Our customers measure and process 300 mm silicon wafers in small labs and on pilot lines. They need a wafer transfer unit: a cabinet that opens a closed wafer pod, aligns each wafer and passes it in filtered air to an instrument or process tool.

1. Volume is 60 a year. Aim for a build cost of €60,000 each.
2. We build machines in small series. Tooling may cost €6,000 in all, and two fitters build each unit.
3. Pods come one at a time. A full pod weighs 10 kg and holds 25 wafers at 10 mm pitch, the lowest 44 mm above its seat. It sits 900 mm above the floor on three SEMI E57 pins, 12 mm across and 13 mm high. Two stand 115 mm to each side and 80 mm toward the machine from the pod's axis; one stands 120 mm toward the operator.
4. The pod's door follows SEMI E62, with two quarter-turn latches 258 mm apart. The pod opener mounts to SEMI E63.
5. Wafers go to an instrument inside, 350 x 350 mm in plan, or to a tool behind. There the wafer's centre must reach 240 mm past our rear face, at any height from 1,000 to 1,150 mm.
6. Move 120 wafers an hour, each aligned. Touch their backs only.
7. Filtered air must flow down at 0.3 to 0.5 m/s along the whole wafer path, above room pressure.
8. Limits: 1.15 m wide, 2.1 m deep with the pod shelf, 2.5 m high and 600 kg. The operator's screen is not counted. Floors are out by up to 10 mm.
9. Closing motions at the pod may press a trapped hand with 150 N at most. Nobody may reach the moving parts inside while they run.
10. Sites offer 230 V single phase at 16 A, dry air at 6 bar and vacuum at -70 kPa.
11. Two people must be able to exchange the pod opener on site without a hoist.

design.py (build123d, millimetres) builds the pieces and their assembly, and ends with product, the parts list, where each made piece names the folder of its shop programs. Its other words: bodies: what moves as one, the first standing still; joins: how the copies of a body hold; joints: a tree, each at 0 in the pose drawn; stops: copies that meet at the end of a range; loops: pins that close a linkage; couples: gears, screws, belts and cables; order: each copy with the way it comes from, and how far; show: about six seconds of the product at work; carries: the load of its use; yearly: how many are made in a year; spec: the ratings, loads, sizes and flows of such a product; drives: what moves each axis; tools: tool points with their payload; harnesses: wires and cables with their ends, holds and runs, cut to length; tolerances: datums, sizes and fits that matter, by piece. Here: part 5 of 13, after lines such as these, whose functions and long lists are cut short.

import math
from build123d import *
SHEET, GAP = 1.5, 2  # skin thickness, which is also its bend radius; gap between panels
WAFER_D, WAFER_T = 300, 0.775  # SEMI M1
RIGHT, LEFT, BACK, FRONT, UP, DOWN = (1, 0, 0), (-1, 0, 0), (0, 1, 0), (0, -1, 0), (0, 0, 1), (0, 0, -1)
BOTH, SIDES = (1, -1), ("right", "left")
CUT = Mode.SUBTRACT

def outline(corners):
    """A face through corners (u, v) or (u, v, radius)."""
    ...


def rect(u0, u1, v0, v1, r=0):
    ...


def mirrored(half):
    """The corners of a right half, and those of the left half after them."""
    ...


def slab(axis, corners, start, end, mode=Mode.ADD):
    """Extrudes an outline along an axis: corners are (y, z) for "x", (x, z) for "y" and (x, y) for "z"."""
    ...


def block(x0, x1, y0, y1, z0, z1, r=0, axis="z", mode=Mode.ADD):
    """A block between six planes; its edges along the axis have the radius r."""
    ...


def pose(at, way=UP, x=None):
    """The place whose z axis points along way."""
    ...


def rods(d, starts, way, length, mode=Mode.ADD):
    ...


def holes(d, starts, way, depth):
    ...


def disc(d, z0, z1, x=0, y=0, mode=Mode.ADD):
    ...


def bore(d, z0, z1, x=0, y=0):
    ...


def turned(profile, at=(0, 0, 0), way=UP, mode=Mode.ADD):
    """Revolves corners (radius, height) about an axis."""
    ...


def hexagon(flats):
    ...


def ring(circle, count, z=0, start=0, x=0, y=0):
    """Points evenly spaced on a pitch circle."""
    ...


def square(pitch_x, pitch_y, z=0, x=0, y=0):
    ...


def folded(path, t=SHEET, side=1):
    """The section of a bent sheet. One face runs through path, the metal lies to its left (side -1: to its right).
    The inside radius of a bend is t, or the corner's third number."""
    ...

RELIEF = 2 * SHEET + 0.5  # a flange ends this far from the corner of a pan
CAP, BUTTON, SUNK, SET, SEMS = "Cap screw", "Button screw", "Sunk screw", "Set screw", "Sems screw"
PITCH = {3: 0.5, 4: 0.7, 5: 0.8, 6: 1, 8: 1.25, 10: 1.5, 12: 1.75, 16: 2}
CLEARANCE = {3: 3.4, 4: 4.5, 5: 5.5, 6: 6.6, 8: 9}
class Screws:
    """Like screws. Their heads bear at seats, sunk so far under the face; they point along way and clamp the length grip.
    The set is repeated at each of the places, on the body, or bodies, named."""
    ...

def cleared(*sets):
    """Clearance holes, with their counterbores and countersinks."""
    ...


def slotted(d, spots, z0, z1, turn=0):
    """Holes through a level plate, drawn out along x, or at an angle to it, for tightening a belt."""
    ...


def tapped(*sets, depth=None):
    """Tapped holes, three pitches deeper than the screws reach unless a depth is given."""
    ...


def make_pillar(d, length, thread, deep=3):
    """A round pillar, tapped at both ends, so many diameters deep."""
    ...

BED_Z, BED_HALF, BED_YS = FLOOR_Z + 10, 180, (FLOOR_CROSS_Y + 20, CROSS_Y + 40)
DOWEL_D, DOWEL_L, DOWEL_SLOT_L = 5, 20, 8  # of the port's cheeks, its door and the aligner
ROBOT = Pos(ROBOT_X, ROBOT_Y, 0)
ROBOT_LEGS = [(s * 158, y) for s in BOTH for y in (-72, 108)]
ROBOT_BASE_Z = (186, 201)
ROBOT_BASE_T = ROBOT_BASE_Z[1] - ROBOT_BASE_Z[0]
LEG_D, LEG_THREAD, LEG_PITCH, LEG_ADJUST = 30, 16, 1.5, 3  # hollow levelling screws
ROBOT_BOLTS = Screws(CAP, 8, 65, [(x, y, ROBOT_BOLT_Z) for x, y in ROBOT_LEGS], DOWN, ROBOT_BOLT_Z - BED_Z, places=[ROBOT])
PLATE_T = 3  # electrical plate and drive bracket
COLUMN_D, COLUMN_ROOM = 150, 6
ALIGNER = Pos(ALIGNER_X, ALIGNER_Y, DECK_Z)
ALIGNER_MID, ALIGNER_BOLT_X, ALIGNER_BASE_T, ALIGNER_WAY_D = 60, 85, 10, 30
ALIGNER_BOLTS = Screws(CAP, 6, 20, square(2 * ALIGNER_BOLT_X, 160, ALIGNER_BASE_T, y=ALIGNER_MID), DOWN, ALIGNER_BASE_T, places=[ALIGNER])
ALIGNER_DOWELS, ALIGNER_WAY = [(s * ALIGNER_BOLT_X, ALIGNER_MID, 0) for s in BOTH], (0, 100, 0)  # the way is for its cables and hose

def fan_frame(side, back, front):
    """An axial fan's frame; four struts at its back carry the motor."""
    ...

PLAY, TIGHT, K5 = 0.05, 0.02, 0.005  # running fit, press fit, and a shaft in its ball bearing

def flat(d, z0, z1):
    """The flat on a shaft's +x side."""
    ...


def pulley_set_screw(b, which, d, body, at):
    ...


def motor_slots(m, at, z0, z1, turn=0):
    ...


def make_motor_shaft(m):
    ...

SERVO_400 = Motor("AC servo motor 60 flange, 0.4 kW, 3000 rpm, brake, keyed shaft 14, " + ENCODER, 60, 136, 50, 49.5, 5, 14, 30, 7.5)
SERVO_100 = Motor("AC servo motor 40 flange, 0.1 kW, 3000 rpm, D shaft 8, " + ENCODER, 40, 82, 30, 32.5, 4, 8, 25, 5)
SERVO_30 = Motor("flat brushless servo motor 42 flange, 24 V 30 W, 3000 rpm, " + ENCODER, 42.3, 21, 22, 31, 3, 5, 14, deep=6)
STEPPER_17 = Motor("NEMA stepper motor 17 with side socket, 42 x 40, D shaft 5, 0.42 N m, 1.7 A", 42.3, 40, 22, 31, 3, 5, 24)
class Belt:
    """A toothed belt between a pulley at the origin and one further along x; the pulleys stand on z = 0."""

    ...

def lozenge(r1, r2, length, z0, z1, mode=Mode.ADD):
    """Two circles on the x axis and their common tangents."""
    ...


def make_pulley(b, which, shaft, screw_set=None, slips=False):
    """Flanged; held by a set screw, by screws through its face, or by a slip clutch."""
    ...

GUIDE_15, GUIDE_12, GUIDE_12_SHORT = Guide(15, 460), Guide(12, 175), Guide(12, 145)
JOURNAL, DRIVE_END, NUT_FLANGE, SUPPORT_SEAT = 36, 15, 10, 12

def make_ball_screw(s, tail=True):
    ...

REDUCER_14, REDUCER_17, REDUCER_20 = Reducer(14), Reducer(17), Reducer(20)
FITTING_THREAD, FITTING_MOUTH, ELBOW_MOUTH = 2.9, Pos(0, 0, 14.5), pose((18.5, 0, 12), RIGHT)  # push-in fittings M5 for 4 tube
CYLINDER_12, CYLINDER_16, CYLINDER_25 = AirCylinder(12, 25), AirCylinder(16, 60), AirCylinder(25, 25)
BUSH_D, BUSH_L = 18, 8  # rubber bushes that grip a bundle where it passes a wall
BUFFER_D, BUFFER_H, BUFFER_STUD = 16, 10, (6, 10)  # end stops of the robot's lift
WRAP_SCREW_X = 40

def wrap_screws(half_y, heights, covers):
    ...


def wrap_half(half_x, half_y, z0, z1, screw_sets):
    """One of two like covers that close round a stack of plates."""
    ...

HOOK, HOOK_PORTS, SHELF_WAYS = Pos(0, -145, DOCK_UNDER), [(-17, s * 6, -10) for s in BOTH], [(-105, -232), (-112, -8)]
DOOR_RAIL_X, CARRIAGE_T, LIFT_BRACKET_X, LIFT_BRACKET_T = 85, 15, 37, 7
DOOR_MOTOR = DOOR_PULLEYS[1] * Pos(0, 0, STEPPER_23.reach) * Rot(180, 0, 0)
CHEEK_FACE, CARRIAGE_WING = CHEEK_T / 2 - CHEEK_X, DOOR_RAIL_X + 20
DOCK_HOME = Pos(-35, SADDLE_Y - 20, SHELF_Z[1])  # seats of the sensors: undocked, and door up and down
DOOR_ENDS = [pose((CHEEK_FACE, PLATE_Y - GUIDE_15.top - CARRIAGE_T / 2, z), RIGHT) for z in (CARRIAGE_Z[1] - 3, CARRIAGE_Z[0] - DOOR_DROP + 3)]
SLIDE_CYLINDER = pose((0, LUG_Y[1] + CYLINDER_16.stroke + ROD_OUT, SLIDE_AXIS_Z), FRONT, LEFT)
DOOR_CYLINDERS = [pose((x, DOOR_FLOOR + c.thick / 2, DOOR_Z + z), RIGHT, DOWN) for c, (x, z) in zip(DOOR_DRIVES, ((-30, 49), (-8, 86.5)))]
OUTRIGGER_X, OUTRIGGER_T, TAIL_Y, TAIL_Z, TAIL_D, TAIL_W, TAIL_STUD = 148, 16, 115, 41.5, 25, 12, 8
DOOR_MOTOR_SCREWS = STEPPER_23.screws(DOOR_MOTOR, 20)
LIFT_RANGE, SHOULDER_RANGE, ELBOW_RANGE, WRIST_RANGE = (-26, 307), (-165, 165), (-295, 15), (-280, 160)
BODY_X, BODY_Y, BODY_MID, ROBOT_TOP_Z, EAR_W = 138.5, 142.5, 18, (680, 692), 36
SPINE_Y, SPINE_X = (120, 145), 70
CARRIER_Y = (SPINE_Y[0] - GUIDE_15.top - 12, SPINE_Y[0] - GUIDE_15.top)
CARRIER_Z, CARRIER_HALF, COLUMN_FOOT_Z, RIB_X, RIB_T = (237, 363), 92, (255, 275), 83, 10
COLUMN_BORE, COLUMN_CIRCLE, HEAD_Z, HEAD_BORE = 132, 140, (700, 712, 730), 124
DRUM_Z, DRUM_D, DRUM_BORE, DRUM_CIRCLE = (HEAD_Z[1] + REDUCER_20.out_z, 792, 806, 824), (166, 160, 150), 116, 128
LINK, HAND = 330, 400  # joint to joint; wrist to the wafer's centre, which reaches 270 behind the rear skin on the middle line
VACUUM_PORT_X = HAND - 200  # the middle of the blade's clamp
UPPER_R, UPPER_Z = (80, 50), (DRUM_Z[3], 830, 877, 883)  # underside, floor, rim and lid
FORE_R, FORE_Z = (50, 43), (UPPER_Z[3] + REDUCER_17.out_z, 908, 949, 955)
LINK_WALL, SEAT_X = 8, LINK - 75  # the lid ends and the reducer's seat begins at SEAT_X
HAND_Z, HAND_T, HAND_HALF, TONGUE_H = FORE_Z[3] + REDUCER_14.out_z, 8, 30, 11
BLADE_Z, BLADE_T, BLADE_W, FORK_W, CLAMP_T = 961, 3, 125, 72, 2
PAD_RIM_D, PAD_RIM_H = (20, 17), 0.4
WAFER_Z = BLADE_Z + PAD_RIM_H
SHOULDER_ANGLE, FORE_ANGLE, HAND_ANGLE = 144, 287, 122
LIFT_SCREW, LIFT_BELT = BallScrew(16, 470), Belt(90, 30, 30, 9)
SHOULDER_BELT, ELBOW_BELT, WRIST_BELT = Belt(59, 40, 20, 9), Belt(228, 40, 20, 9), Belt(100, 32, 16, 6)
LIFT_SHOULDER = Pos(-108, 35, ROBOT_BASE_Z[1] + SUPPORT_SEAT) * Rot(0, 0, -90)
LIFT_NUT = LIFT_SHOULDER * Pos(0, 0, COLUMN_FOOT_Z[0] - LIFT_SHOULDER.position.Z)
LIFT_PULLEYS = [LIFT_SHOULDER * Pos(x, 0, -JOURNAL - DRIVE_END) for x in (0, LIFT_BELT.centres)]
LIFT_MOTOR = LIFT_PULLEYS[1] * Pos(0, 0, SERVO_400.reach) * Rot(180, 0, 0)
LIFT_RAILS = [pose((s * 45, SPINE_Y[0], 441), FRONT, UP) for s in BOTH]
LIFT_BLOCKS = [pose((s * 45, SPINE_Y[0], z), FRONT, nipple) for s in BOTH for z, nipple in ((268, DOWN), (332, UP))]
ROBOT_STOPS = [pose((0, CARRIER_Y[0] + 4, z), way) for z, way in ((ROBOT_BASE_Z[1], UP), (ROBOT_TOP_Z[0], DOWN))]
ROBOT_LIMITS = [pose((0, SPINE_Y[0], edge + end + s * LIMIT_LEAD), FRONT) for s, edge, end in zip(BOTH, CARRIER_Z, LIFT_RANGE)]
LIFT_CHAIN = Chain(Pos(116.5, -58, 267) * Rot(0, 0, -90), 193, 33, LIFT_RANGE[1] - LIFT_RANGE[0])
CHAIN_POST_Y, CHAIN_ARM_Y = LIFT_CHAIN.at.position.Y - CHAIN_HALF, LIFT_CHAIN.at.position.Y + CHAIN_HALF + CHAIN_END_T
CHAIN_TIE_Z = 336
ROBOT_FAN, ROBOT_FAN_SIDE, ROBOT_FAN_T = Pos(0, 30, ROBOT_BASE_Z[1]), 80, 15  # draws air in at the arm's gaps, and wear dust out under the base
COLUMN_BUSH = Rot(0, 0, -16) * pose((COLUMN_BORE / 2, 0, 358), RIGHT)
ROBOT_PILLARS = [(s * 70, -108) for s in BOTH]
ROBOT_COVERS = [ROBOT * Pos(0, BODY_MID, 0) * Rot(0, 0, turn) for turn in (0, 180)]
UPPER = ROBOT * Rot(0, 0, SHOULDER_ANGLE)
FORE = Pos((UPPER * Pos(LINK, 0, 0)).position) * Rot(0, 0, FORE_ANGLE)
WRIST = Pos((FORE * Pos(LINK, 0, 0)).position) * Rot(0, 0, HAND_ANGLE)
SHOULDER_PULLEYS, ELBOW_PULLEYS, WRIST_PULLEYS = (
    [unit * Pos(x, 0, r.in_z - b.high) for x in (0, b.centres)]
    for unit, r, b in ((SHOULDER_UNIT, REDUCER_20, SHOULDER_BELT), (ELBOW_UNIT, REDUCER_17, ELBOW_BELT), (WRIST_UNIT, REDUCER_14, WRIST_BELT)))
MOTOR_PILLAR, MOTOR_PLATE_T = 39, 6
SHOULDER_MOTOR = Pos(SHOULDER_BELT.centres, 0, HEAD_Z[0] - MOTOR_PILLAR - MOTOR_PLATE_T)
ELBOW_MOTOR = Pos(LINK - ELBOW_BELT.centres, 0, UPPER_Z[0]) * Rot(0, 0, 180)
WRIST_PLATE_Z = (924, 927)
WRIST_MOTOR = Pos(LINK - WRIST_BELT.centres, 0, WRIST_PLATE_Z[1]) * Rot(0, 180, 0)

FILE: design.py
ON_BASE, ON_LIFT, ON_UPPER, ON_FORE, ON_HAND = ("frame", [ROBOT]), ("lift", [ROBOT]), ("shoulder", [UPPER]), ("elbow", [FORE]), ("wrist", [WRIST])


def rim_spots(radii, xs, z):
    """Points along the middle of a link's two side walls."""
    lean = math.asin((radii[0] - radii[1]) / LINK)
    return [(x, s * ((radii[0] - LINK_WALL / 2) / math.cos(lean) - x * math.tan(lean)), z) for x in xs for s in BOTH]


def flange_screws(r, x, z, length, *body):
    return Screws(CAP, 3, length, ring(r.circle, r.count, z + r.flange_t, x=x), DOWN, r.flange_t, *body)


def pulley_screws(r, b, length, body, at):
    sunk = b.high - length + 4
    return Screws(CAP, 3, length, ring(r.in_circle, 6, sunk), UP, length - 4, body, [at], sunk)


SPINE_FEET = [(40 * (k - 1.5), sum(SPINE_Y) / 2) for k in range(4)]
SPINE_FOOT_SCREWS = Screws(CAP, 6, 30, [(x, y, ROBOT_BASE_Z[0]) for x, y in SPINE_FEET + ROBOT_PILLARS], UP, ROBOT_BASE_T, *ON_BASE)
ROBOT_TOP_SCREWS = Screws(CAP, 6, 20, [(x, y, ROBOT_TOP_Z[0] + 5) for x, y in [(s * 22, sum(SPINE_Y) / 2) for s in BOTH] + ROBOT_PILLARS], DOWN, 5,
                          *ON_BASE, sunk=7)
ROBOT_COVER_SCREWS = [Screws(BUTTON, 4, 8, [(x, s * y, z) for s in BOTH], way, SHEET, places=ROBOT_COVERS)
                      for x, y, z, way in ((BODY_X + SHEET, 25, sum(ROBOT_BASE_Z) / 2, LEFT), (BODY_X - 9, 60, ROBOT_TOP_Z[1] + SHEET, DOWN))]
LIFT_RAIL_SCREWS = GUIDE_15.rail_screws(LIFT_RAILS, 20, *ON_BASE)
LIFT_BLOCK_SCREWS = GUIDE_15.block_screws(LIFT_BLOCKS, 10, 12, *ON_LIFT)
LIFT_NUT_SCREWS, LIFT_SUPPORT_SCREWS = LIFT_SCREW.nut_screws(LIFT_NUT, 20, *ON_LIFT), LIFT_SCREW.support_screws(LIFT_SHOULDER, *ON_BASE)
LIFT_MOTOR_SCREWS = SERVO_400.screws(LIFT_MOTOR, 20, 0, *ON_BASE)
# The lift's pulleys drive by parallel keys, and a washer on each shaft's end keeps them on
LIFT_SHAFTS, LIFT_ROTORS, END_WASHER = (LIFT_SCREW.end, SERVO_400.shaft), ("lift screw", "lift motor"), (20, 2)
KEYWAYS, KEY_Z = {10: (3, 1.8, 1.4), 14: (5, 3, 2.3)}, (1.5, 11.5)  # DIN 6885: width, depth in the shaft and in the hub
LIFT_SET_SCREWS = [pulley_set_screw(LIFT_BELT, k, LIFT_SHAFTS[k], LIFT_ROTORS[k], ROBOT * LIFT_PULLEYS[k]) for k in (0, 1)]
LIFT_END_SCREWS = Screws(BUTTON, 4, 10, [(0, 0, -END_WASHER[1])], UP, END_WASHER[1], LIFT_ROTORS, [ROBOT * at for at in LIFT_PULLEYS])
CARRIER_SCREWS = Screws(CAP, 5, 25, [(s * RIB_X, CARRIER_Y[1], z) for s in BOTH for z in (265, 300, 345)], FRONT, 12, *ON_LIFT)
RIB_SCREWS = Screws(CAP, 5, 25, [(s * RIB_X, -5, COLUMN_FOOT_Z[0] + 6) for s in BOTH], UP, 14, *ON_LIFT, sunk=6)
COLUMN_SCREWS = Screws(CAP, 4, 25, ring(COLUMN_CIRCLE, 6, COLUMN_FOOT_Z[0] + 5, 30), UP, 15, *ON_LIFT, sunk=5)
HEAD_SCREWS = Screws(CAP, 4, 40, ring(COLUMN_CIRCLE, 6, HEAD_Z[2] - 5, 30), DOWN, 25, *ON_LIFT, sunk=5)
SHOULDER_PILLARS = [(SHOULDER_BELT.centres - 10, s * 43) for s in BOTH]
SHOULDER_PILLAR_SCREWS = Screws(CAP, 4, 20, [(x, y, HEAD_Z[1]) for x, y in SHOULDER_PILLARS], DOWN, 12, *ON_LIFT)

SHOULDER_PLATE_SCREWS = Screws(CAP, 4, 14, [(x, y, SHOULDER_MOTOR.position.Z) for x, y in SHOULDER_PILLARS], UP, MOTOR_PLATE_T, *ON_LIFT)
SHOULDER_MOTOR_SCREWS, ELBOW_MOTOR_SCREWS = SERVO_100.screws(SHOULDER_MOTOR, 10, 0, *ON_LIFT), SERVO_100.screws(ELBOW_MOTOR, 20, 0, *ON_UPPER)
WRIST_MOTOR_SCREWS = SERVO_30.screws(WRIST_MOTOR, 8, 3, *ON_FORE)
DOOR_MOTOR_NUTS, ELBOW_MOTOR_NUTS, LIFT_MOTOR_NUTS = (
    [at * pose((0, 0, -s.grip - wall), DOWN) for at in s.places]
    for s, wall in ((DOOR_MOTOR_SCREWS, LIFT_BRACKET_T), (ELBOW_MOTOR_SCREWS, UPPER_Z[1] - UPPER_Z[0]),
                    (LIFT_MOTOR_SCREWS, LIFT_MOTOR.position.Z - ROBOT_BASE_Z[0])))
WRIST_PLATE_SCREWS = Screws(CAP, 3, 10, square(30, 62, WRIST_PLATE_Z[1], WRIST_MOTOR.position.X), DOWN, 3, *ON_FORE)
SHOULDER_FLANGE_SCREWS = flange_screws(REDUCER_20, 0, HEAD_Z[1], 16, *ON_LIFT)
ELBOW_FLANGE_SCREWS = flange_screws(REDUCER_17, LINK, UPPER_Z[3], 12, *ON_UPPER)
WRIST_FLANGE_SCREWS = flange_screws(REDUCER_14, LINK, FORE_Z[3], 12, *ON_FORE)
SHOULDER_PULLEY_SCREWS = pulley_screws(REDUCER_20, SHOULDER_BELT, 16, "shoulder input", ROBOT * SHOULDER_PULLEYS[0])
ELBOW_PULLEY_SCREWS = pulley_screws(REDUCER_17, ELBOW_BELT, 16, "elbow input", UPPER * ELBOW_PULLEYS[0])
WRIST_PULLEY_SCREWS = pulley_screws(REDUCER_14, WRIST_BELT, 12, "wrist input", FORE * WRIST_PULLEYS[0])
SHOULDER_SET_SCREW = pulley_set_screw(SHOULDER_BELT, 1, 8, "shoulder motor", ROBOT * SHOULDER_PULLEYS[1])
ELBOW_SET_SCREW = pulley_set_screw(ELBOW_BELT, 1, 8, "elbow motor", UPPER * ELBOW_PULLEYS[1])
WRIST_SET_SCREW = pulley_set_screw(WRIST_BELT, 1, 5, "wrist motor", FORE * WRIST_PULLEYS[1])
DRUM_SCREWS = Screws(CAP, 4, 10, ring(REDUCER_20.out_circle, REDUCER_20.out_count, DRUM_Z[0] + 4.5), DOWN, 4.5, *ON_UPPER, sunk=4.5)
UPPER_SCREWS = Screws(CAP, 4, 14, ring(DRUM_CIRCLE, 6, UPPER_Z[1], 30), DOWN, 6, *ON_UPPER)
FORE_SCREWS = Screws(CAP, 3, 8, ring(REDUCER_17.out_circle, REDUCER_17.out_count, FORE_Z[0] + 4), DOWN, 4, *ON_FORE, sunk=1)
HAND_SCREWS = Screws(SUNK, 3, 12, ring(REDUCER_14.out_circle, REDUCER_14.out_count, HAND_Z + HAND_T), DOWN, HAND_T, *ON_HAND)
UPPER_LID_SCREWS = Screws(SUNK, 3, 12, rim_spots(UPPER_R, (80, SEAT_X - 20), UPPER_Z[3])
                          + ring(2 * UPPER_R[0] - LINK_WALL, 8, UPPER_Z[3])[3:6:2], DOWN, 6, *ON_UPPER)
FORE_LID_SCREWS = Screws(SUNK, 3, 12, rim_spots(FORE_R, (80, SEAT_X - 15), FORE_Z[3]) + ring(2 * FORE_R[0] - LINK_WALL, 8, FORE_Z[3])[3:6:2], DOWN,
                         6, *ON_FORE)
ELBOW_SEAT_SCREWS = Screws(SUNK, 3, 12, rim_spots(UPPER_R, (SEAT_X + 8, SEAT_X + 32), UPPER_Z[3])
                           + ring(2 * UPPER_R[1] - LINK_WALL, 4, UPPER_Z[3], -45, LINK)[:2], DOWN, 6, *ON_UPPER)
WRIST_SEAT_SCREWS = Screws(SUNK, 3, 12, rim_spots(FORE_R, (SEAT_X + 8, SEAT_X + 55), FORE_Z[3]), DOWN, 6, *ON_FORE)
BLADE_SCREWS = Screws(SUNK, 3, 12, square(36, 40, BLADE_Z - BLADE_T - CLAMP_T, VACUUM_PORT_X), UP, CLAMP_T + BLADE_T, *ON_HAND)
ROBOT_FAN_SCREWS = Screws(CAP, 4, 25, square(71.5, 71.5, ROBOT_FAN_T), DOWN, ROBOT_FAN_T, places=[ROBOT * ROBOT_FAN])
LIFT_CHAIN_SCREWS, LIFT_CHAIN_END_SCREWS = LIFT_CHAIN.screws(1, *ON_BASE), LIFT_CHAIN.screws(-1, *ON_LIFT)
CHAIN_POST_SCREWS = Screws(BUTTON, 4, 10, [(x, CHAIN_POST_Y + 12, ROBOT_BASE_Z[1] + PLATE_T) for x in (106, 127)], DOWN, PLATE_T, *ON_BASE)
CHAIN_ARM_SCREWS = Screws(BUTTON, 4, 8, [(RIB_X + RIB_T / 2 + PLATE_T, y, COLUMN_FOOT_Z[1] + 17) for y in (12, 42)], LEFT, PLATE_T, *ON_LIFT)
# Hard stops: a pin in an arc groove ends the turn of shoulder and elbow just past their ranges, so that the leads cannot be wound up
STOP_PIN_D, STOP_PIN_L, STOP_PIN_SEAT, STOP_GROOVE_W, STOP_GROOVE_H, OVERRUN = 5, 10, 6, 6, 4, 2
SHOULDER_STOP_R, ELBOW_STOP_R = (HEAD_BORE + COLUMN_D) / 4, 45
STOP_PINS = [ROBOT * Pos(-SHOULDER_STOP_R, 0, HEAD_Z[2] - STOP_PIN_SEAT), UPPER * Pos(LINK - ELBOW_STOP_R, 0, UPPER_Z[3] - STOP_PIN_SEAT)]
# Under each link's tip a pan takes leads and hose beneath the pulley to the axis of the hollow reducer
PAN_L, PAN_R, PAN_H, PAN_WAY = 80, 17, 17, 7
PAN = Pos(LINK, 0, 0) * Rot(0, 0, 162)
PANS = [link * PAN * Pos(0, 0, heights[0]) for link, heights in ((UPPER, UPPER_Z), (FORE, FORE_Z))]
PAN_SCREWS = Screws(CAP, 3, 10, [(-10, -7, -6), (PAN_L + 10, 7, -6)], UP, 6, ["shoulder", "elbow"], PANS, PAN_H - 6)


def make_robot_base():
    (x, y, _), (mx, my, mz), room = LIFT_SHOULDER.position, LIFT_MOTOR.position, SERVO_400.side / 2 + 2.5
    with BuildPart() as base:
        body_plate(*ROBOT_BASE_Z)
        for ear_x, ear_y in ROBOT_LEGS:
            s = math.copysign(1, ear_x)
            half = [(BODY_X - 5, EAR_W / 2 + 10), (BODY_X, EAR_W / 2 + 10), (BODY_X, EAR_W / 2, 6), (s * ear_x + 17, EAR_W / 2, 12)]
            slab("z", [(s * c[0], ear_y + k * c[1], *c[2:]) for k in BOTH for c in half[::k]], *ROBOT_BASE_Z)
        bore(LIFT_SCREW.pilot, *ROBOT_BASE_Z, x, y)
        slab("z", [(mx + room, my - room, 6), (mx + room, my + room, 6), (mx - room, my + room), (mx - room, my - room, 6)], mz, ROBOT_BASE_Z[1], CUT)
        motor_slots(SERVO_400, LIFT_MOTOR, *ROBOT_BASE_Z, 90)
        holes(ROBOT_FAN_SIDE - 4, [ROBOT_FAN.position], DOWN, ROBOT_BASE_T)
        holes(LEG_THREAD, [(*spot, ROBOT_BASE_Z[1]) for spot in ROBOT_LEGS], DOWN, ROBOT_BASE_T)
        holes(BUFFER_STUD[0], [ROBOT_STOPS[0].position], DOWN, ROBOT_BASE_T)
        for s in BOTH:
            holes(4, [(s * BODY_X, BODY_MID + y, z) for _, y, z in ROBOT_COVER_SCREWS[0].seats], (-s, 0, 0), 9)
        cleared(SPINE_FOOT_SCREWS)
        holes(ROBOT_FAN_SCREWS.d, [ROBOT_FAN.position + at for at in ROBOT_FAN_SCREWS.along(ROBOT_FAN_T)], DOWN, ROBOT_BASE_T)
        tapped(LIFT_SUPPORT_SCREWS, CHAIN_POST_SCREWS, depth=ROBOT_BASE_T)
        tie_holes("Robot base", ROBOT_BASE_T)
    return base.part


def body_plate(z0, z1):
    block(-BODY_X, BODY_X, BODY_MID - BODY_Y, BODY_MID + BODY_Y, z0, z1, 8)


def make_robot_top():
    x, y, z = LIFT_SHOULDER.position
    with BuildPart() as top:
        body_plate(*ROBOT_TOP_Z)
        bore(COLUMN_D + 2, *ROBOT_TOP_Z)
        bore(23, *ROBOT_TOP_Z, x, y)
        bore(26, z + LIFT_SCREW.length, ROBOT_TOP_Z[1], x, y)  # the screw's tail bearing
        holes(8, [(s * 110, BODY_MID + s * 100, ROBOT_TOP_Z[0]) for s in BOTH], UP, 12)  # M8, for eye bolts
        holes(BUFFER_STUD[0], [ROBOT_STOPS[1].position], UP, 12)
        for s in BOTH:  # the covers' flanges: room for their bends, and their screws
            block(s * (BODY_X - 2), s * BODY_X, -2 * BODY_Y, 2 * BODY_Y, ROBOT_TOP_Z[1] - 2, ROBOT_TOP_Z[1], mode=CUT)
            holes(4, [(s * u, BODY_MID + v, ROBOT_TOP_Z[0]) for u, v, _ in ROBOT_COVER_SCREWS[1].seats], UP, 12)
        cleared(ROBOT_TOP_SCREWS)
    return top.part


def make_robot_cover():
    """Hangs on the robot's top by a flange, and lifts out once the deck is off."""
    side, top = BODY_X + SHEET, ROBOT_TOP_Z[1] + SHEET
    with BuildPart() as cover:
        slab("y", folded([(side, top - 20), (side, top), (side - 18, top)]), -80, 80)
        wrap_half(BODY_X, BODY_Y, BED_Z + 3, top - RELIEF, ROBOT_COVER_SCREWS)
        for x, y in ROBOT_LEGS[:2]:  # the base's ears
            block(0, x, y - BODY_MID - EAR_W / 2 - 7, y - BODY_MID + EAR_W / 2 + 7, 0, ROBOT_BASE_Z[1] + 3, 3, "x", CUT)
        block(-14, 14, -2 * BODY_Y, 2 * BODY_Y, 0, ROBOT_BASE_Z[1] + 26, 8, "y", CUT)  # the leads leave at the seam
    return cover.part


def make_robot_leg():
    """Screws into an ear of the base to level the robot; the bolt through its bore locks it."""
    shoulder, tip, r = ROBOT_BASE_Z[0] - LEG_ADJUST, ROBOT_BASE_Z[1] - LEG_ADJUST, LEG_THREAD / 2
    inner, outer = CLEARANCE[ROBOT_BOLTS.d] / 2, LEG_D / 2
    with BuildPart() as leg:
        turned([(inner, BED_Z), (outer - 1, BED_Z), (outer, BED_Z + 1), (outer, shoulder - 1), (outer - 1, shoulder), (r - 1.2, shoulder),
                (r - 1.2, shoulder + 2 * LEG_PITCH), (r, shoulder + 2 * LEG_PITCH), (r, tip - 1), (r - 1, tip), (inner, tip)])
        holes(6, [(0, -outer, (BED_Z + shoulder) / 2)], BACK, LEG_D)  # for a pin spanner
    return leg.part


def make_robot_fan():
    with BuildPart() as fan:
        fan_frame(ROBOT_FAN_SIDE, 0, ROBOT_FAN_T)
        cleared(ROBOT_FAN_SCREWS)
    return fan.part


def make_robot_pillar():
    return make_pillar(20, ROBOT_TOP_Z[0] - ROBOT_BASE_Z[1], ROBOT_TOP_SCREWS.d)


def keyed_end(d, end, s):
    """The keyway and the tapped hole in a shaft that runs up (1) or down (-1) from its end."""
    wide, deep, _ = KEYWAYS[d]
    block(-d, deep - d / 2, -wide / 2, wide / 2, *sorted(end + s * z for z in KEY_Z), wide / 2, "x", CUT)
    bore(LIFT_END_SCREWS.d, end, end + s * LIFT_END_SCREWS.length)


def make_lift_screw():
    plain = make_ball_screw(LIFT_SCREW)
    with BuildPart() as screw:
        add(plain)
        keyed_end(LIFT_SCREW.end, -JOURNAL - DRIVE_END, 1)
    return screw.part


def make_lift_motor_shaft():
    """With the key that the motor comes with."""
    plain, key = make_motor_shaft(SERVO_400), make_parallel_key(SERVO_400.shaft)
    with BuildPart() as shaft:
        add(plain)
        keyed_end(SERVO_400.shaft, SERVO_400.reach, -1)
        add(key.moved(LIFT_MOTOR.inverse() * LIFT_PULLEYS[1]))
    return shaft.part


def make_lift_pulley(which):
    d = LIFT_SHAFTS[which]
    plain, (wide, _, deep) = make_pulley(LIFT_BELT, which, d), KEYWAYS[d]
    with BuildPart() as pulley:
        add(plain)
        block(-d / 2 - deep, 0, -wide / 2, wide / 2, 0, LIFT_BELT.high, mode=CUT)
    return pulley.part


def make_parallel_key(d):
    wide, deep, _ = KEYWAYS[d]
    with BuildPart() as key:
        block(deep - d / 2 - wide, deep - d / 2, -wide / 2, wide / 2, *KEY_Z, wide / 2, "x")
    return key.part


def make_chain_post():
    foot, (x, _, z) = ROBOT_BASE_Z[1], LIFT_CHAIN.at.position
    path = [(CHAIN_POST_Y + 20, foot), (CHAIN_POST_Y - PLATE_T, foot), (CHAIN_POST_Y - PLATE_T, z + LIFT_CHAIN.runs[1] + 30)]
    with BuildPart() as post:
        slab("x", folded(path, PLATE_T, -1), x - 20, x + 20)
        cleared(CHAIN_POST_SCREWS)
        tapped(LIFT_CHAIN_SCREWS)
    return post.part


def make_chain_arm():
    side, (x, _, z) = RIB_X + RIB_T / 2, LIFT_CHAIN.at.position
    with BuildPart() as arm:
        slab("z", folded([(side, 52), (side, CHAIN_ARM_Y), (x + 20, CHAIN_ARM_Y)], PLATE_T), COLUMN_FOOT_Z[1] + 5, CHAIN_TIE_Z + 12)
        cleared(CHAIN_ARM_SCREWS)
        tapped(LIFT_CHAIN_END_SCREWS)
    return arm.part


def make_robot_spine():
    with BuildPart() as spine:
        block(-SPINE_X, SPINE_X, *SPINE_Y, ROBOT_BASE_Z[1], ROBOT_TOP_Z[0])
        tapped(LIFT_RAIL_SCREWS, SPINE_FOOT_SCREWS, ROBOT_TOP_SCREWS)
        holes(5, [at.position for at in ROBOT_LIMITS], BACK, SPINE_Y[1] - SPINE_Y[0])
        holes(10, [(at * Pos(0, 0, -8)).position for at in ROBOT_LIMITS], BACK, SPINE_Y[1] - SPINE_Y[0])
    return spine.part


HOME_SEATS = [DOCK_HOME, DOOR_ENDS[0], *[ROBOT * at for at in ROBOT_LIMITS], DOOR_ENDS[1]]
HOME_TARGETS = (GUIDE_12.top, -CHEEK_FACE - CARRIAGE_WING, GUIDE_15.top, GUIDE_15.top, -CHEEK_FACE - CARRIAGE_WING)
HOME_SENSORS = [at * Pos(0, 0, target - 0.5) for at, target in zip(HOME_SEATS, HOME_TARGETS)]


def make_lift_carrier():
    with BuildPart() as carrier:
        block(-CARRIER_HALF, CARRIER_HALF, *CARRIER_Y, *CARRIER_Z, 4, "y")
        cleared(LIFT_BLOCK_SCREWS, CARRIER_SCREWS)
    return carrier.part


def make_column_foot():
    r, ear_x, ear_y = COLUMN_D / 2, LIFT_NUT.position.X - LIFT_SCREW.flange / 2, -18  # the ear carries the ball nut
    with BuildPart() as foot:
        slab("z", [(CARRIER_HALF, CARRIER_Y[0]), (ear_x, CARRIER_Y[0], 20), (ear_x, ear_y, 20), (-r, ear_y, 6), (-r, -42, 20),
                   (-38, -r - 3, 30), (45, -r - 3, 30), (CARRIER_HALF, -30, 30)], *COLUMN_FOOT_Z)
        bore(110, *COLUMN_FOOT_Z)
        bore(LIFT_SCREW.nut, *COLUMN_FOOT_Z, LIFT_NUT.position.X, LIFT_NUT.position.Y)
        cleared(COLUMN_SCREWS, RIB_SCREWS)
        tapped(CARRIER_SCREWS, LIFT_NUT_SCREWS)
    return foot.part


def make_column_rib():
    y, z, toe, top = CARRIER_Y[0], COLUMN_FOOT_Z[1], -15, CARRIER_Z[1] - 3
    with BuildPart() as rib:
        slab("x", [(toe, z), (y, z), (y, top), (y - 22, top, 5), (toe, z + 20, 5)], RIB_X - RIB_T / 2, RIB_X + RIB_T / 2)
        tapped(CARRIER_SCREWS, RIB_SCREWS)
        tapped(CHAIN_ARM_SCREWS, depth=RIB_T)
    return rib.part


def make_column():
    with BuildPart() as column:
        turned(rect(COLUMN_BORE / 2, COLUMN_D / 2, COLUMN_FOOT_Z[1], HEAD_Z[0]))
        with Locations(COLUMN_BUSH):
            Cylinder(BUSH_D / 2, COLUMN_D - COLUMN_BORE, mode=CUT)
        tapped(COLUMN_SCREWS, HEAD_SCREWS)
    return column.part


def make_column_head():
    (under, seat, top), pilot, well, r = HEAD_Z, REDUCER_20.body / 2, HEAD_BORE / 2, COLUMN_D / 2
    with BuildPart() as head:
        turned([(pilot, under), (r, under), (r, top), (well, top), (well, seat, 1), (pilot, seat)])
        bore(STOP_PIN_D, top - STOP_PIN_SEAT - 1, top, -SHOULDER_STOP_R)
        cleared(HEAD_SCREWS, SHOULDER_PILLAR_SCREWS)
        tapped(SHOULDER_FLANGE_SCREWS, depth=seat - under)
    return head.part


def make_shoulder_motor_plate():
    x, _, z = SHOULDER_MOTOR.position
    with BuildPart() as plate:
        disc(COLUMN_BORE - 2, z, z + MOTOR_PLATE_T)
        block(x - 22, x + 30, -51, 51, z, z + MOTOR_PLATE_T, mode=Mode.INTERSECT)
        bore(SERVO_100.pilot + 0.1, z, z + MOTOR_PLATE_T, x)
        slotted(CLEARANCE[4], SHOULDER_PLATE_SCREWS.seats, z, z + MOTOR_PLATE_T)
        tapped(SHOULDER_MOTOR_SCREWS)
    return plate.part


def stop_groove(radius, pin_angle, span, z):
    """The way of a stop pin in the underside of what turns through span."""
    start, sweep = pin_angle - span[1] - OVERRUN, span[1] - span[0] + 2 * OVERRUN
    with BuildSketch(Plane.XY.offset(z)) as groove:
        SlotArc(Edge.make_circle(radius, start_angle=0, end_angle=sweep), STOP_GROOVE_W, rotation=start)
    extrude(groove.sketch, amount=STOP_GROOVE_H, dir=UP, mode=CUT)


def make_shoulder_drum():
    """Turns with the upper arm, and houses the elbow's motor."""
    (z0, z1, z2, z3), (r0, r1, r2) = DRUM_Z, (d / 2 for d in DRUM_D)
    with BuildPart() as drum:
        turned([(14, z0), (r0, z0, 1), (r0, z1, 1), (r1, z1), (r1, z2, 1), (r2, z2), (r2, z3), (DRUM_BORE / 2, z3), (DRUM_BORE / 2, z0 + 9, 1),
                (14, z0 + 9)])
        stop_groove(SHOULDER_STOP_R, 180 - SHOULDER_ANGLE, SHOULDER_RANGE, z0)
        cleared(DRUM_SCREWS)
        tapped(UPPER_SCREWS)
    return drum.part


def link_tub(radii, heights):
    lozenge(*radii, LINK, heights[0], heights[2])
    lozenge(radii[0] - LINK_WALL, radii[1] - LINK_WALL, LINK, heights[1], heights[2], CUT)
    extrude(outline(rect(-PAN_WAY, PAN_L + PAN_WAY, -PAN_WAY, PAN_WAY, PAN_WAY)).moved(PAN), amount=heights[1], dir=UP, mode=CUT)
    holes(PAN_SCREWS.d, [(PAN * Pos(x, y, heights[0])).position for x, y, _ in PAN_SCREWS.seats], UP, 7)


def make_cable_pan():
    with BuildPart() as pan:
        lozenge(PAN_R, PAN_R, PAN_L, -PAN_H, 0)
        lozenge(PAN_WAY, PAN_WAY, PAN_L, 2 - PAN_H, 0, CUT)
        cleared(PAN_SCREWS)
    return pan.part


def make_guard_tube(r):
    """Bonded into the link on a reducer's output, it keeps the leads off the fast hollow shaft and its pulley."""
    foot, top, inner, outer, collar = r.in_z - 12, r.out_z + 5, min(r.bore - 6, 13) / 2, r.bore / 2 - 1, (r.shaft + 2 - PLAY) / 2
    with BuildPart() as tube:
        turned([(inner, foot + 1), (inner + 1, foot), (outer, foot), (outer, top - 3), (collar, top - 3), (collar, top), (inner + 1, top),
                (inner, top - 1)])
    return tube.part


def make_upper_arm():
    with BuildPart() as arm:
        link_tub(UPPER_R, UPPER_Z)
        motor_slots(SERVO_100, ELBOW_MOTOR, *UPPER_Z[:2])
        bore(50, *UPPER_Z[:2], -24)  # cables and hose
        cleared(UPPER_SCREWS)
        tapped(UPPER_LID_SCREWS, ELBOW_SEAT_SCREWS)
    return arm.part


def make_link_lid(radii, heights, screw_set):
    with BuildPart() as lid:
        lozenge(*radii, LINK, *heights[2:])
        block(SEAT_X - 0.2, 2 * LINK, -LINK, LINK, *heights[2:], mode=CUT)
        cleared(screw_set)
    return lid.part


def make_reducer_seat(radii, heights, reducer, seat_screws, reducer_screws, stop_r=None):
    with BuildPart() as seat:
        lozenge(*radii, LINK, *heights[2:])
        block(-LINK, SEAT_X, -LINK, LINK, *heights[2:], mode=CUT)
        bore(reducer.body, *heights[2:], LINK)
        if stop_r:
            bore(STOP_PIN_D, *heights[2:], LINK - stop_r)
        cleared(seat_screws)
        tapped(reducer_screws)
    return seat.part


SKIRT_RING_SCREWS = Screws(CAP, 3, 10, ring(76, 3, FORE_Z[1], 60), DOWN, 5, *ON_FORE)


def make_elbow_skirt():
    """Hangs under the forearm round the reducer, with a gap seal to the upper arm."""
    z0, z1, wide, narrow, ledge = UPPER_Z[3] + 1, FORE_Z[0], REDUCER_17.flange / 2 + 1, REDUCER_17.body / 2 + 1.5, 7
    with BuildPart() as skirt:
        turned([(wide, z0), (FORE_R[0], z0), (FORE_R[0], z1), (narrow, z1), (narrow, z1 - ledge), (wide, z1 - ledge, 1)])
        stop_groove(ELBOW_STOP_R, 180 + SHOULDER_ANGLE - FORE_ANGLE, ELBOW_RANGE, z0)
        tapped(SKIRT_RING_SCREWS, depth=ledge)
    return skirt.part


def make_forearm():
    x = WRIST_MOTOR.position.X
    with BuildPart() as arm:
        link_tub(FORE_R, FORE_Z)
        for s in BOTH:  # ledges for the motor's plate
            slab("z", [(x - 54, s * 41), (x - 22, s * 26, 6), (x + 22, s * 26, 6), (x + 54, s * 41)], FORE_Z[1], WRIST_PLATE_Z[0])
        bore(26, *FORE_Z[:2])
        cleared(FORE_SCREWS, SKIRT_RING_SCREWS)
        tapped(FORE_LID_SCREWS, WRIST_SEAT_SCREWS, WRIST_PLATE_SCREWS)
    return arm.part


def make_wrist_motor_plate():
    x = WRIST_MOTOR.position.X
    with BuildPart() as plate:
        block(x - 22, x + 22, -36, 36, *WRIST_PLATE_Z, 3)
        bore(SERVO_30.pilot + 0.3, *WRIST_PLATE_Z, x)
        slotted(CLEARANCE[3], WRIST_PLATE_SCREWS.seats, *WRIST_PLATE_Z)
        cleared(WRIST_MOTOR_SCREWS)
    return plate.part


BLADE_ROOT, BLADE_SKIN = (VACUUM_PORT_X - 28, VACUUM_PORT_X + 28), 0.8
BLADE_PADS = [(HAND - 62, 0), (HAND + 55, 49), (HAND + 55, -49)]
# The blade's vacuum crosses the wrist by a rotary union and a hollow shaft that turns with the hand
VACUUM_SHAFT_D, VACUUM_SHAFT_PILOT, VACUUM_SHAFT_THREAD = 13, 11, 10
VACUUM_SHAFT_Z = (FORE_Z[1] + 5, HAND_Z + 2, HAND_Z + HAND_T + 7)  # foot, shoulder and tip
UNION_D, UNION_SPIGOT, UNION_BEARING, UNION_MOUTH = 10.4, 4, (8, -11, -7), pose((21, 0, -17), RIGHT)
WRIST_UNION = FORE * PAN * Pos(0, 0, VACUUM_SHAFT_Z[0])


def make_vacuum_shaft():
    """Its shoulder is drawn against the hand by a nut; both ends are tapped M5."""
    (foot, shoulder, tip), r, neck, top = VACUUM_SHAFT_Z, VACUUM_SHAFT_D / 2, VACUUM_SHAFT_THREAD / 2, HAND_Z + HAND_T
    pilot, root, relief = (VACUUM_SHAFT_PILOT - PLAY) / 2, neck - 1.1, top - 2 * PITCH[VACUUM_SHAFT_THREAD]
    with BuildPart() as shaft:
        turned([(0, foot), (r - 0.5, foot), (r, foot + 0.5), (r, shoulder), (pilot, shoulder), (pilot, relief), (root, relief),
                (root, top), (neck, top), (neck, tip - 1), (neck - 1, tip), (0, tip)])
        bore(4, foot, tip)
        bore(4.2, foot, (foot + tip) / 2)
        for z, way in ((foot, UP), (tip, DOWN)):
            holes(5, [(0, 0, z)], way, 6)
    return shaft.part


def make_wrist_union():
    (x, _, z), (race, low, high) = UNION_MOUTH.position, UNION_BEARING
    with BuildPart() as case:
        turned([(0, -4.5), (UNION_D / 2, -4.5), (UNION_D / 2, z - 5.5, 1), (0, z - 5.5)])
        rods(9.6, [(0, 0, z)], RIGHT, x - 2)
        rods(8, [(x, 0, z)], LEFT, 3)  # release collar
        bore(UNION_SPIGOT + PLAY, low, 0)
        bore(race + PLAY, low - PLAY, high + PLAY)
        bore(2.5, z, 0)
        holes(4, [(x, 0, z)], LEFT, x + 2)
    return case.part


def make_wrist_union_stem():
    race, low, high = UNION_BEARING
    with BuildPart() as stem:
        slab("z", hexagon(8), -4, 0)
        disc(5, 0, FITTING_THREAD)
        disc(UNION_SPIGOT, low, 0)
        disc(race, low, high)
        bore(2.5, low, FITTING_THREAD)
    return stem.part


def make_hand():
    top, tongue = HAND_Z + HAND_T, BLADE_Z + TONGUE_H
    with BuildPart() as hand:
        disc(2 * FORE_R[1], FORE_Z[3] + 1, top)
        slab("y", [(0, BLADE_Z), (BLADE_ROOT[1], BLADE_Z), (BLADE_ROOT[1], tongue), (70, tongue, 6), (55, top), (0, top)], -HAND_HALF, HAND_HALF)
        fillet(hand.edges().filter_by(Axis.Z).filter_by_position(Axis.X, 25, 35), 8)
        bore(REDUCER_14.flange + 4, 0, HAND_Z)
        bore(REDUCER_14.shaft + 2, 0, VACUUM_SHAFT_Z[1])
        bore(VACUUM_SHAFT_PILOT, 0, top)
        bore(5, 0, top, VACUUM_PORT_X)
        bore(8.9, 0, BLADE_Z + 1.2, VACUUM_PORT_X)  # grips the O-ring to the blade
        cleared(HAND_SCREWS)
        tapped(BLADE_SCREWS, depth=TONGUE_H)
    return hand.part


def blade_outline():
    flare, tip, throat = (HAND - 150, HAND - 85), HAND + 75, HAND - 40
    half = [(BLADE_ROOT[0], HAND_HALF, 3), (flare[0], HAND_HALF, 40), (flare[1], BLADE_W / 2, 40), (tip, BLADE_W / 2, 10), (tip, FORK_W / 2, 10),
            (throat, FORK_W / 2, 35)]
    return [(x, -y, r) for x, y, r in half] + half[::-1]


def make_blade():
    """The wafer touches only the lapped rims of three vacuum pads; a channel in the underside leads the vacuum to them."""
    under = BLADE_Z - BLADE_T + BLADE_SKIN
    (x0, _), (x1, y1), _ = BLADE_PADS
    half = [(VACUUM_PORT_X - 2, 2, 1.9), (x0 - 1, 2, 2), (x0 + 29, y1 + 2, 6), (x1 + 2, y1 + 2, 1.9), (x1 + 2, y1 - 2, 1.9), (x0 + 31, y1 - 2, 2)]
    with BuildPart() as blade:
        slab("z", blade_outline(), under, BLADE_Z)
        slab("z", [(x, -y, r) for x, y, r in half] + [(x0 + 2.5, 0, 2)] + half[::-1], under, under + 1, CUT)
        rods(PAD_RIM_D[0], [(x, y, BLADE_Z) for x, y in BLADE_PADS], UP, PAD_RIM_H)
        holes(PAD_RIM_D[1], [(x, y, BLADE_Z) for x, y in BLADE_PADS], UP, PAD_RIM_H)
        holes(2, [(x, y, BLADE_Z) for x, y in [*BLADE_PADS, (VACUUM_PORT_X, 0)]], DOWN, BLADE_T)
        cleared(BLADE_SCREWS)
    return blade.part


def make_blade_skin():
    with BuildPart() as skin:
        slab("z", blade_outline(), BLADE_Z - BLADE_T, BLADE_Z - BLADE_T + BLADE_SKIN)
        cleared(BLADE_SCREWS)
    return skin.part


def make_blade_clamp():
    with BuildPart() as clamp:
        block(*BLADE_ROOT, -HAND_HALF, HAND_HALF, BLADE_Z - BLADE_T - CLAMP_T, BLADE_Z - BLADE_T, 3)
        cleared(BLADE_SCREWS)
    return clamp.part


def make_o_ring(d, cord):
    with BuildPart() as seal:
        Torus((d + cord) / 2, cord / 2)
    return seal.part


WAFER = WRIST * Pos(HAND, 0, WAFER_Z)
THROTTLES = [*CYLINDER_25.elbows(DOOR_CYLINDERS[0], DOWN, DOWN), *CYLINDER_12.elbows(DOOR_CYLINDERS[1], (-10, 0, -7), LEFT),
             *CYLINDER_16.elbows(SLIDE_CYLINDER, LEFT, LEFT)]
AIR_ELBOWS = [WRIST * pose((VACUUM_PORT_X, 0, BLADE_Z + TONGUE_H), UP, LEFT), WRIST * Pos(0, 0, VACUUM_SHAFT_Z[2])]
AIR_FITTINGS = [HOOK * pose(port, LEFT) for port in HOOK_PORTS]
# The motors' cases are turned so that their sockets face the leads
DOOR_CASE, LIFT_CASE, WRIST_CASE = DOOR_MOTOR * Rot(0, 0, 180), LIFT_MOTOR * Rot(0, 0, 90), WRIST_MOTOR * Rot(0, 0, 90)


def make_wafer():
    r = WAFER_D / 2
    with BuildPart() as wafer:
        disc(WAFER_D, 0, WAFER_T)
        slab("z", [(r - 1, 0), (r + 1, -2), (r + 1, 2)], 0, WAFER_T, CUT)
    return wafer.part


# ======================================================================================================================
# Aligner, from its chuck's axis on the stage plate
# ======================================================================================================================
ALIGNER_HALF, ALIGNER_TOP_Z, CHUCK_Z, CHUCK_D = (70, 130), (230, 242), 300, 60
SPINDLE_Z, ALIGNER_BELT = (212, 262), Belt(85, 60, 20, 9)  # ends of the bearing housing
SPINDLE_FOOT = SPINDLE_Z[0] - 20
SPINDLE_D, SPINDLE_BEARING_D, SPINDLE_BEARING_W, HOUSING_D, HOUSING_FLANGE = 12, 28, 8, 44, 68  # bearings 6001
CHUCK_RINGS, CHUCK_GROOVE = (12, 25), 0.6
CHUCK_H, CHUCK_STUB = 26, 19  # the chuck screws on an M8 stub
ALIGNER_PILLARS = square(110, 230, y=ALIGNER_MID)
ALIGNER_PULLEYS = [Rot(0, 0, 90) * Pos(x, 0, SPINDLE_Z[0] - 3 - ALIGNER_BELT.high) for x in (0, ALIGNER_BELT.centres)]
ALIGNER_MOTOR = Pos(0, ALIGNER_BELT.centres, ALIGNER_TOP_Z[0] - MOTOR_PILLAR - MOTOR_PLATE_T) * Rot(0, 0, 90)
ALIGNER_MOTOR_PILLARS = [(s * 36, ALIGNER_BELT.centres) for s in BOTH]
ALIGNER_COVERS = [ALIGNER * Pos(0, ALIGNER_MID, 0) * Rot(0, 0, turn) for turn in (0, 180)]
ALIGNER_BEARINGS = [ALIGNER * Pos(0, 0, z) for z in (SPINDLE_Z[0], SPINDLE_Z[1] - SPINDLE_BEARING_W)]
ON_ALIGNER = ("frame", [ALIGNER])
ALIGNER_FOOT_SCREWS = Screws(CAP, 5, 16, [(x, y, 6) for x, y, _ in ALIGNER_PILLARS], UP, 4, *ON_ALIGNER, sunk=6)

ALIGNER_TOP_SCREWS = Screws(CAP, 5, 16, [(x, y, ALIGNER_TOP_Z[1] - 6) for x, y, _ in ALIGNER_PILLARS], DOWN, 6, *ON_ALIGNER, sunk=6)
HOUSING_SCREWS = Screws(CAP, 4, 14, ring(56, 4, ALIGNER_TOP_Z[1] + 6, 45), DOWN, 6, *ON_ALIGNER)
ALIGNER_PILLAR_SCREWS = Screws(CAP, 4, 14, [(x, y, ALIGNER_TOP_Z[1] - 5) for x, y in ALIGNER_MOTOR_PILLARS], DOWN, 7, *ON_ALIGNER, sunk=5)
ALIGNER_PLATE_SCREWS = Screws(CAP, 4, 14, [(x, y, ALIGNER_MOTOR.position.Z) for x, y in ALIGNER_MOTOR_PILLARS], UP, MOTOR_PLATE_T, *ON_ALIGNER)
MOTOR_PILLARS = [unit * Pos(at) for unit, s in ((ROBOT, SHOULDER_PLATE_SCREWS), (ALIGNER, ALIGNER_PLATE_SCREWS)) for at in s.along(s.grip)]
ALIGNER_MOTOR_SCREWS = STEPPER_17.screws(ALIGNER_MOTOR, 10, MOTOR_PLATE_T, *ON_ALIGNER)
SENSOR_SCREWS = Screws(CAP, 4, 20, [(s * 10, 177, ALIGNER_TOP_Z[0]) for s in BOTH], UP, 12, *ON_ALIGNER)
ALIGNER_COVER_SCREWS = wrap_screws(ALIGNER_HALF[1], [sum(ALIGNER_TOP_Z) / 2], ALIGNER_COVERS)
ALIGNER_SET_SCREWS = [pulley_set_screw(ALIGNER_BELT, k, d, body, ALIGNER * ALIGNER_PULLEYS[k])
                      for k, (d, body) in enumerate(((SPINDLE_D, "aligner"), (5, "aligner motor")))]


def make_aligner_base():
    x, y = ALIGNER_BOLT_X + 10, ALIGNER_HALF[1] + 2
    with BuildPart() as base:
        block(-x, x, ALIGNER_MID - y, ALIGNER_MID + y, 0, ALIGNER_BASE_T, 8)
        holes(DOWEL_D, ALIGNER_DOWELS[:1], UP, ALIGNER_BASE_T)
        with BuildSketch():  # the second dowel only keeps the base from turning
            with Locations(ALIGNER_DOWELS[1]):
                SlotOverall(DOWEL_SLOT_L, DOWEL_D + PLAY)
        extrude(amount=ALIGNER_BASE_T, mode=CUT)
        holes(ALIGNER_WAY_D, [ALIGNER_WAY], UP, ALIGNER_BASE_T)
        cleared(ALIGNER_BOLTS, ALIGNER_FOOT_SCREWS)
    return base.part


def make_aligner_pillar():
    return make_pillar(16, ALIGNER_TOP_Z[0] - ALIGNER_BASE_T, ALIGNER_TOP_SCREWS.d)


def make_motor_pillar():
    return make_pillar(10, MOTOR_PILLAR, ALIGNER_PLATE_SCREWS.d)


def make_aligner_cover():
    with BuildPart() as cover:
        wrap_half(*ALIGNER_HALF, ALIGNER_BASE_T, ALIGNER_TOP_Z[1], ALIGNER_COVER_SCREWS)
    return cover.part


def make_aligner_top():
    x, y = ALIGNER_HALF
    with BuildPart() as top:
        block(-x, x, ALIGNER_MID - y, ALIGNER_MID + y, *ALIGNER_TOP_Z, 8)
        bore(HOUSING_D, *ALIGNER_TOP_Z)
        bore(16, *ALIGNER_TOP_Z, y=WAFER_D / 2)  # the sensor's lead
        for s in BOTH:
            holes(4, [(k * WRAP_SCREW_X, ALIGNER_MID + s * y, sum(ALIGNER_TOP_Z) / 2) for k in BOTH], (0, -s, 0), 11)
        cleared(ALIGNER_TOP_SCREWS, ALIGNER_PILLAR_SCREWS, SENSOR_SCREWS)
        tapped(HOUSING_SCREWS, depth=12)
    return top.part


def make_spindle_housing():
    (z0, z1), seat, r, wide = SPINDLE_Z, ALIGNER_TOP_Z[1], (SPINDLE_BEARING_D - TIGHT) / 2, SPINDLE_BEARING_W
    body, flange, top, shoulder = HOUSING_D / 2, HOUSING_FLANGE / 2, seat + HOUSING_SCREWS.grip, SPINDLE_BEARING_D / 2 - 2
    with BuildPart() as housing:
        turned([(r, z0), (body - 0.02, z0), (body - 0.02, seat), (flange, seat), (flange, top), (body, top), (body, z1), (r, z1), (r, z1 - wide),
                (shoulder, z1 - wide), (shoulder, z0 + wide), (r, z0 + wide)])
        cleared(HOUSING_SCREWS)
    return housing.part


def make_spindle():
    """Hollow, for the chuck's vacuum."""
    foot, seat, r = SPINDLE_FOOT, CHUCK_Z - CHUCK_H, (SPINDLE_D + TIGHT / 2) / 2
    collar, tip, step = SPINDLE_Z[1], seat + CHUCK_STUB, foot + 55
    with BuildPart() as spindle:
        turned([(2.1, foot + 9), (2.5, foot + 9), (2.5, foot), (r, foot), (r, collar), (8, collar), (8, collar + 1), (20, collar + 1),
                (20, collar + 4), (10, collar + 4, 1), (10, seat), (3.1, seat), (3.1, seat + 2), (4, seat + 2), (4, tip - 0.8), (3.2, tip),
                (2, tip), (2, step), (2.1, step)])
        flat(SPINDLE_D, foot, SPINDLE_Z[0] - 4)
    return spindle.part


def make_chuck(grooved=True):
    with BuildPart() as chuck:
        turned([(4, -CHUCK_H), (12, -CHUCK_H), (12, -14), (CHUCK_D / 2, -5), (CHUCK_D / 2, 0), (1.5, 0), (1.5, -3), (4, -3)])
        if grooved:  # for the vacuum
            for r in CHUCK_RINGS:
                turned(rect(r - 1, r + 1, -CHUCK_GROOVE, 0), mode=CUT)
            for x, y in ((CHUCK_RINGS[1], 1), (1, CHUCK_RINGS[1])):
                block(-x, x, -y, y, -CHUCK_GROOVE, 0, mode=CUT)
    return chuck.part


def make_aligner_motor_plate():
    _, y, z = ALIGNER_MOTOR.position
    with BuildPart() as plate:
        slab("z", mirrored([(14, -14, 10), (14, y - 22, 8), (44, y - 22, 5), (44, y + 22, 5)]), z, z + MOTOR_PLATE_T)
        bore(14, z, z + MOTOR_PLATE_T)
        motor_slots(STEPPER_17, ALIGNER_MOTOR, z, z + MOTOR_PLATE_T, 90)
        cleared(ALIGNER_PLATE_SCREWS)
    return plate.part


def make_rotary_union():
    with BuildPart() as case:
        turned([(2, -32), (5, -32), (5, -29), (7, -29), (7, -1), (4 + PLAY, -1), (4 + PLAY, -16), (2, -16)])
    return case.part


def make_rotary_union_stem():
    with BuildPart() as stem:
        turned([(1.25, -16), (4, -16), (4, 0), (2.5, 0), (2.5, 6), (1.25, 6)])
    return stem.part


def make_edge_sensor():
    r, foot = WAFER_D / 2, ALIGNER_TOP_Z[1]
    with BuildPart() as sensor:
        slab("x", [(r - 22, foot), (r + 38, foot), (r + 38, CHUCK_Z + 50, 5), (r - 22, CHUCK_Z + 50, 3), (r - 22, CHUCK_Z + 25),
                   (r + 16, CHUCK_Z + 25, 3),
                   (r + 16, CHUCK_Z - 25, 3), (r - 22, CHUCK_Z - 25)], -18, 18)
        tapped(SENSOR_SCREWS, depth=10)
    return sensor.part


# ======================================================================================================================
# Pieces
# ======================================================================================================================
STEEL, SHEET_STEEL, STAINLESS = "mild steel S235", "steel DC01", "stainless steel 304"
ALLOY, SHEET_ALU = "aluminium 6061-T6", "aluminium 5052-H32"
FRAME_COAT, SKIN_COAT, PORT_COAT, ARM_COAT = "#bcbcbc paint", "#b0b0b0 paint", "#b4b4b4 paint", "#9aa0b8 paint"
ALU, ROBOT_ALU, BRIGHT, BLACK, WHITE = "anodised aluminium", "#9ea4bc anodised aluminium", "bright steel", "black plastic", "white plastic"
PORT_ALU, CASE_COAT, MOTOR_COAT, CERAMIC = "#b0b0b0 anodised aluminium", "#d8d8d8 paint", "black paint", "#f0ece0 plastic"
BEARING_STEEL, GROUND, GREY, BLACKENED = "bearing steel", "ground steel", "grey steel", "blackened steel"

EC_FAN = "EC centrifugal fan 250 with motor, 230 V 170 W, 2500 rpm"
AXIAL_FAN = "fan 120 x 25 with brushless motor, 24 V 4 W"
EXHAUST_FAN = "fan 80 x 15 with brushless motor and speed signal, 24 V 2 W"
LIGHT_TOWER = "light tower 50 on a pole, three lamps and buzzer, 24 V 4 W"
MONITOR_ARM = "monitor wall arm with torque hinges, VESA 100, 8 kg"
TOUCH_MONITOR = "touch monitor 17 inch, USB-C for picture and touch, barrel jack for 24 V 25 W"
STOP_BUTTON = "emergency stop switch 22 mm, latching, 2 NC, 24 V 3 A"
PUSH_BUTTON = "lit square push button switch 22 mm, 24 V 0.3 W"
PRESSURE_SWITCH = "digital pressure switch 34 x 30 with panel adapter, 24 V 1 W"
MAIN_SWITCH = "rotary isolator switch, 2 poles, 230 V 20 A"
FILTER_REGULATOR = "filter-regulator G1/4 with gauge, bracket and inlet elbow, 10 bar"
CASTOR = "stem castor 36, M8, 40 kg"
ROLLER = "twin-wheel fixed castor 40, 60 kg"
TAIL_ROLLER = f"stud roller {TAIL_D} x {TAIL_W} with ball bearings and urethane tyre, M{TAIL_STUD}, 40 kg"
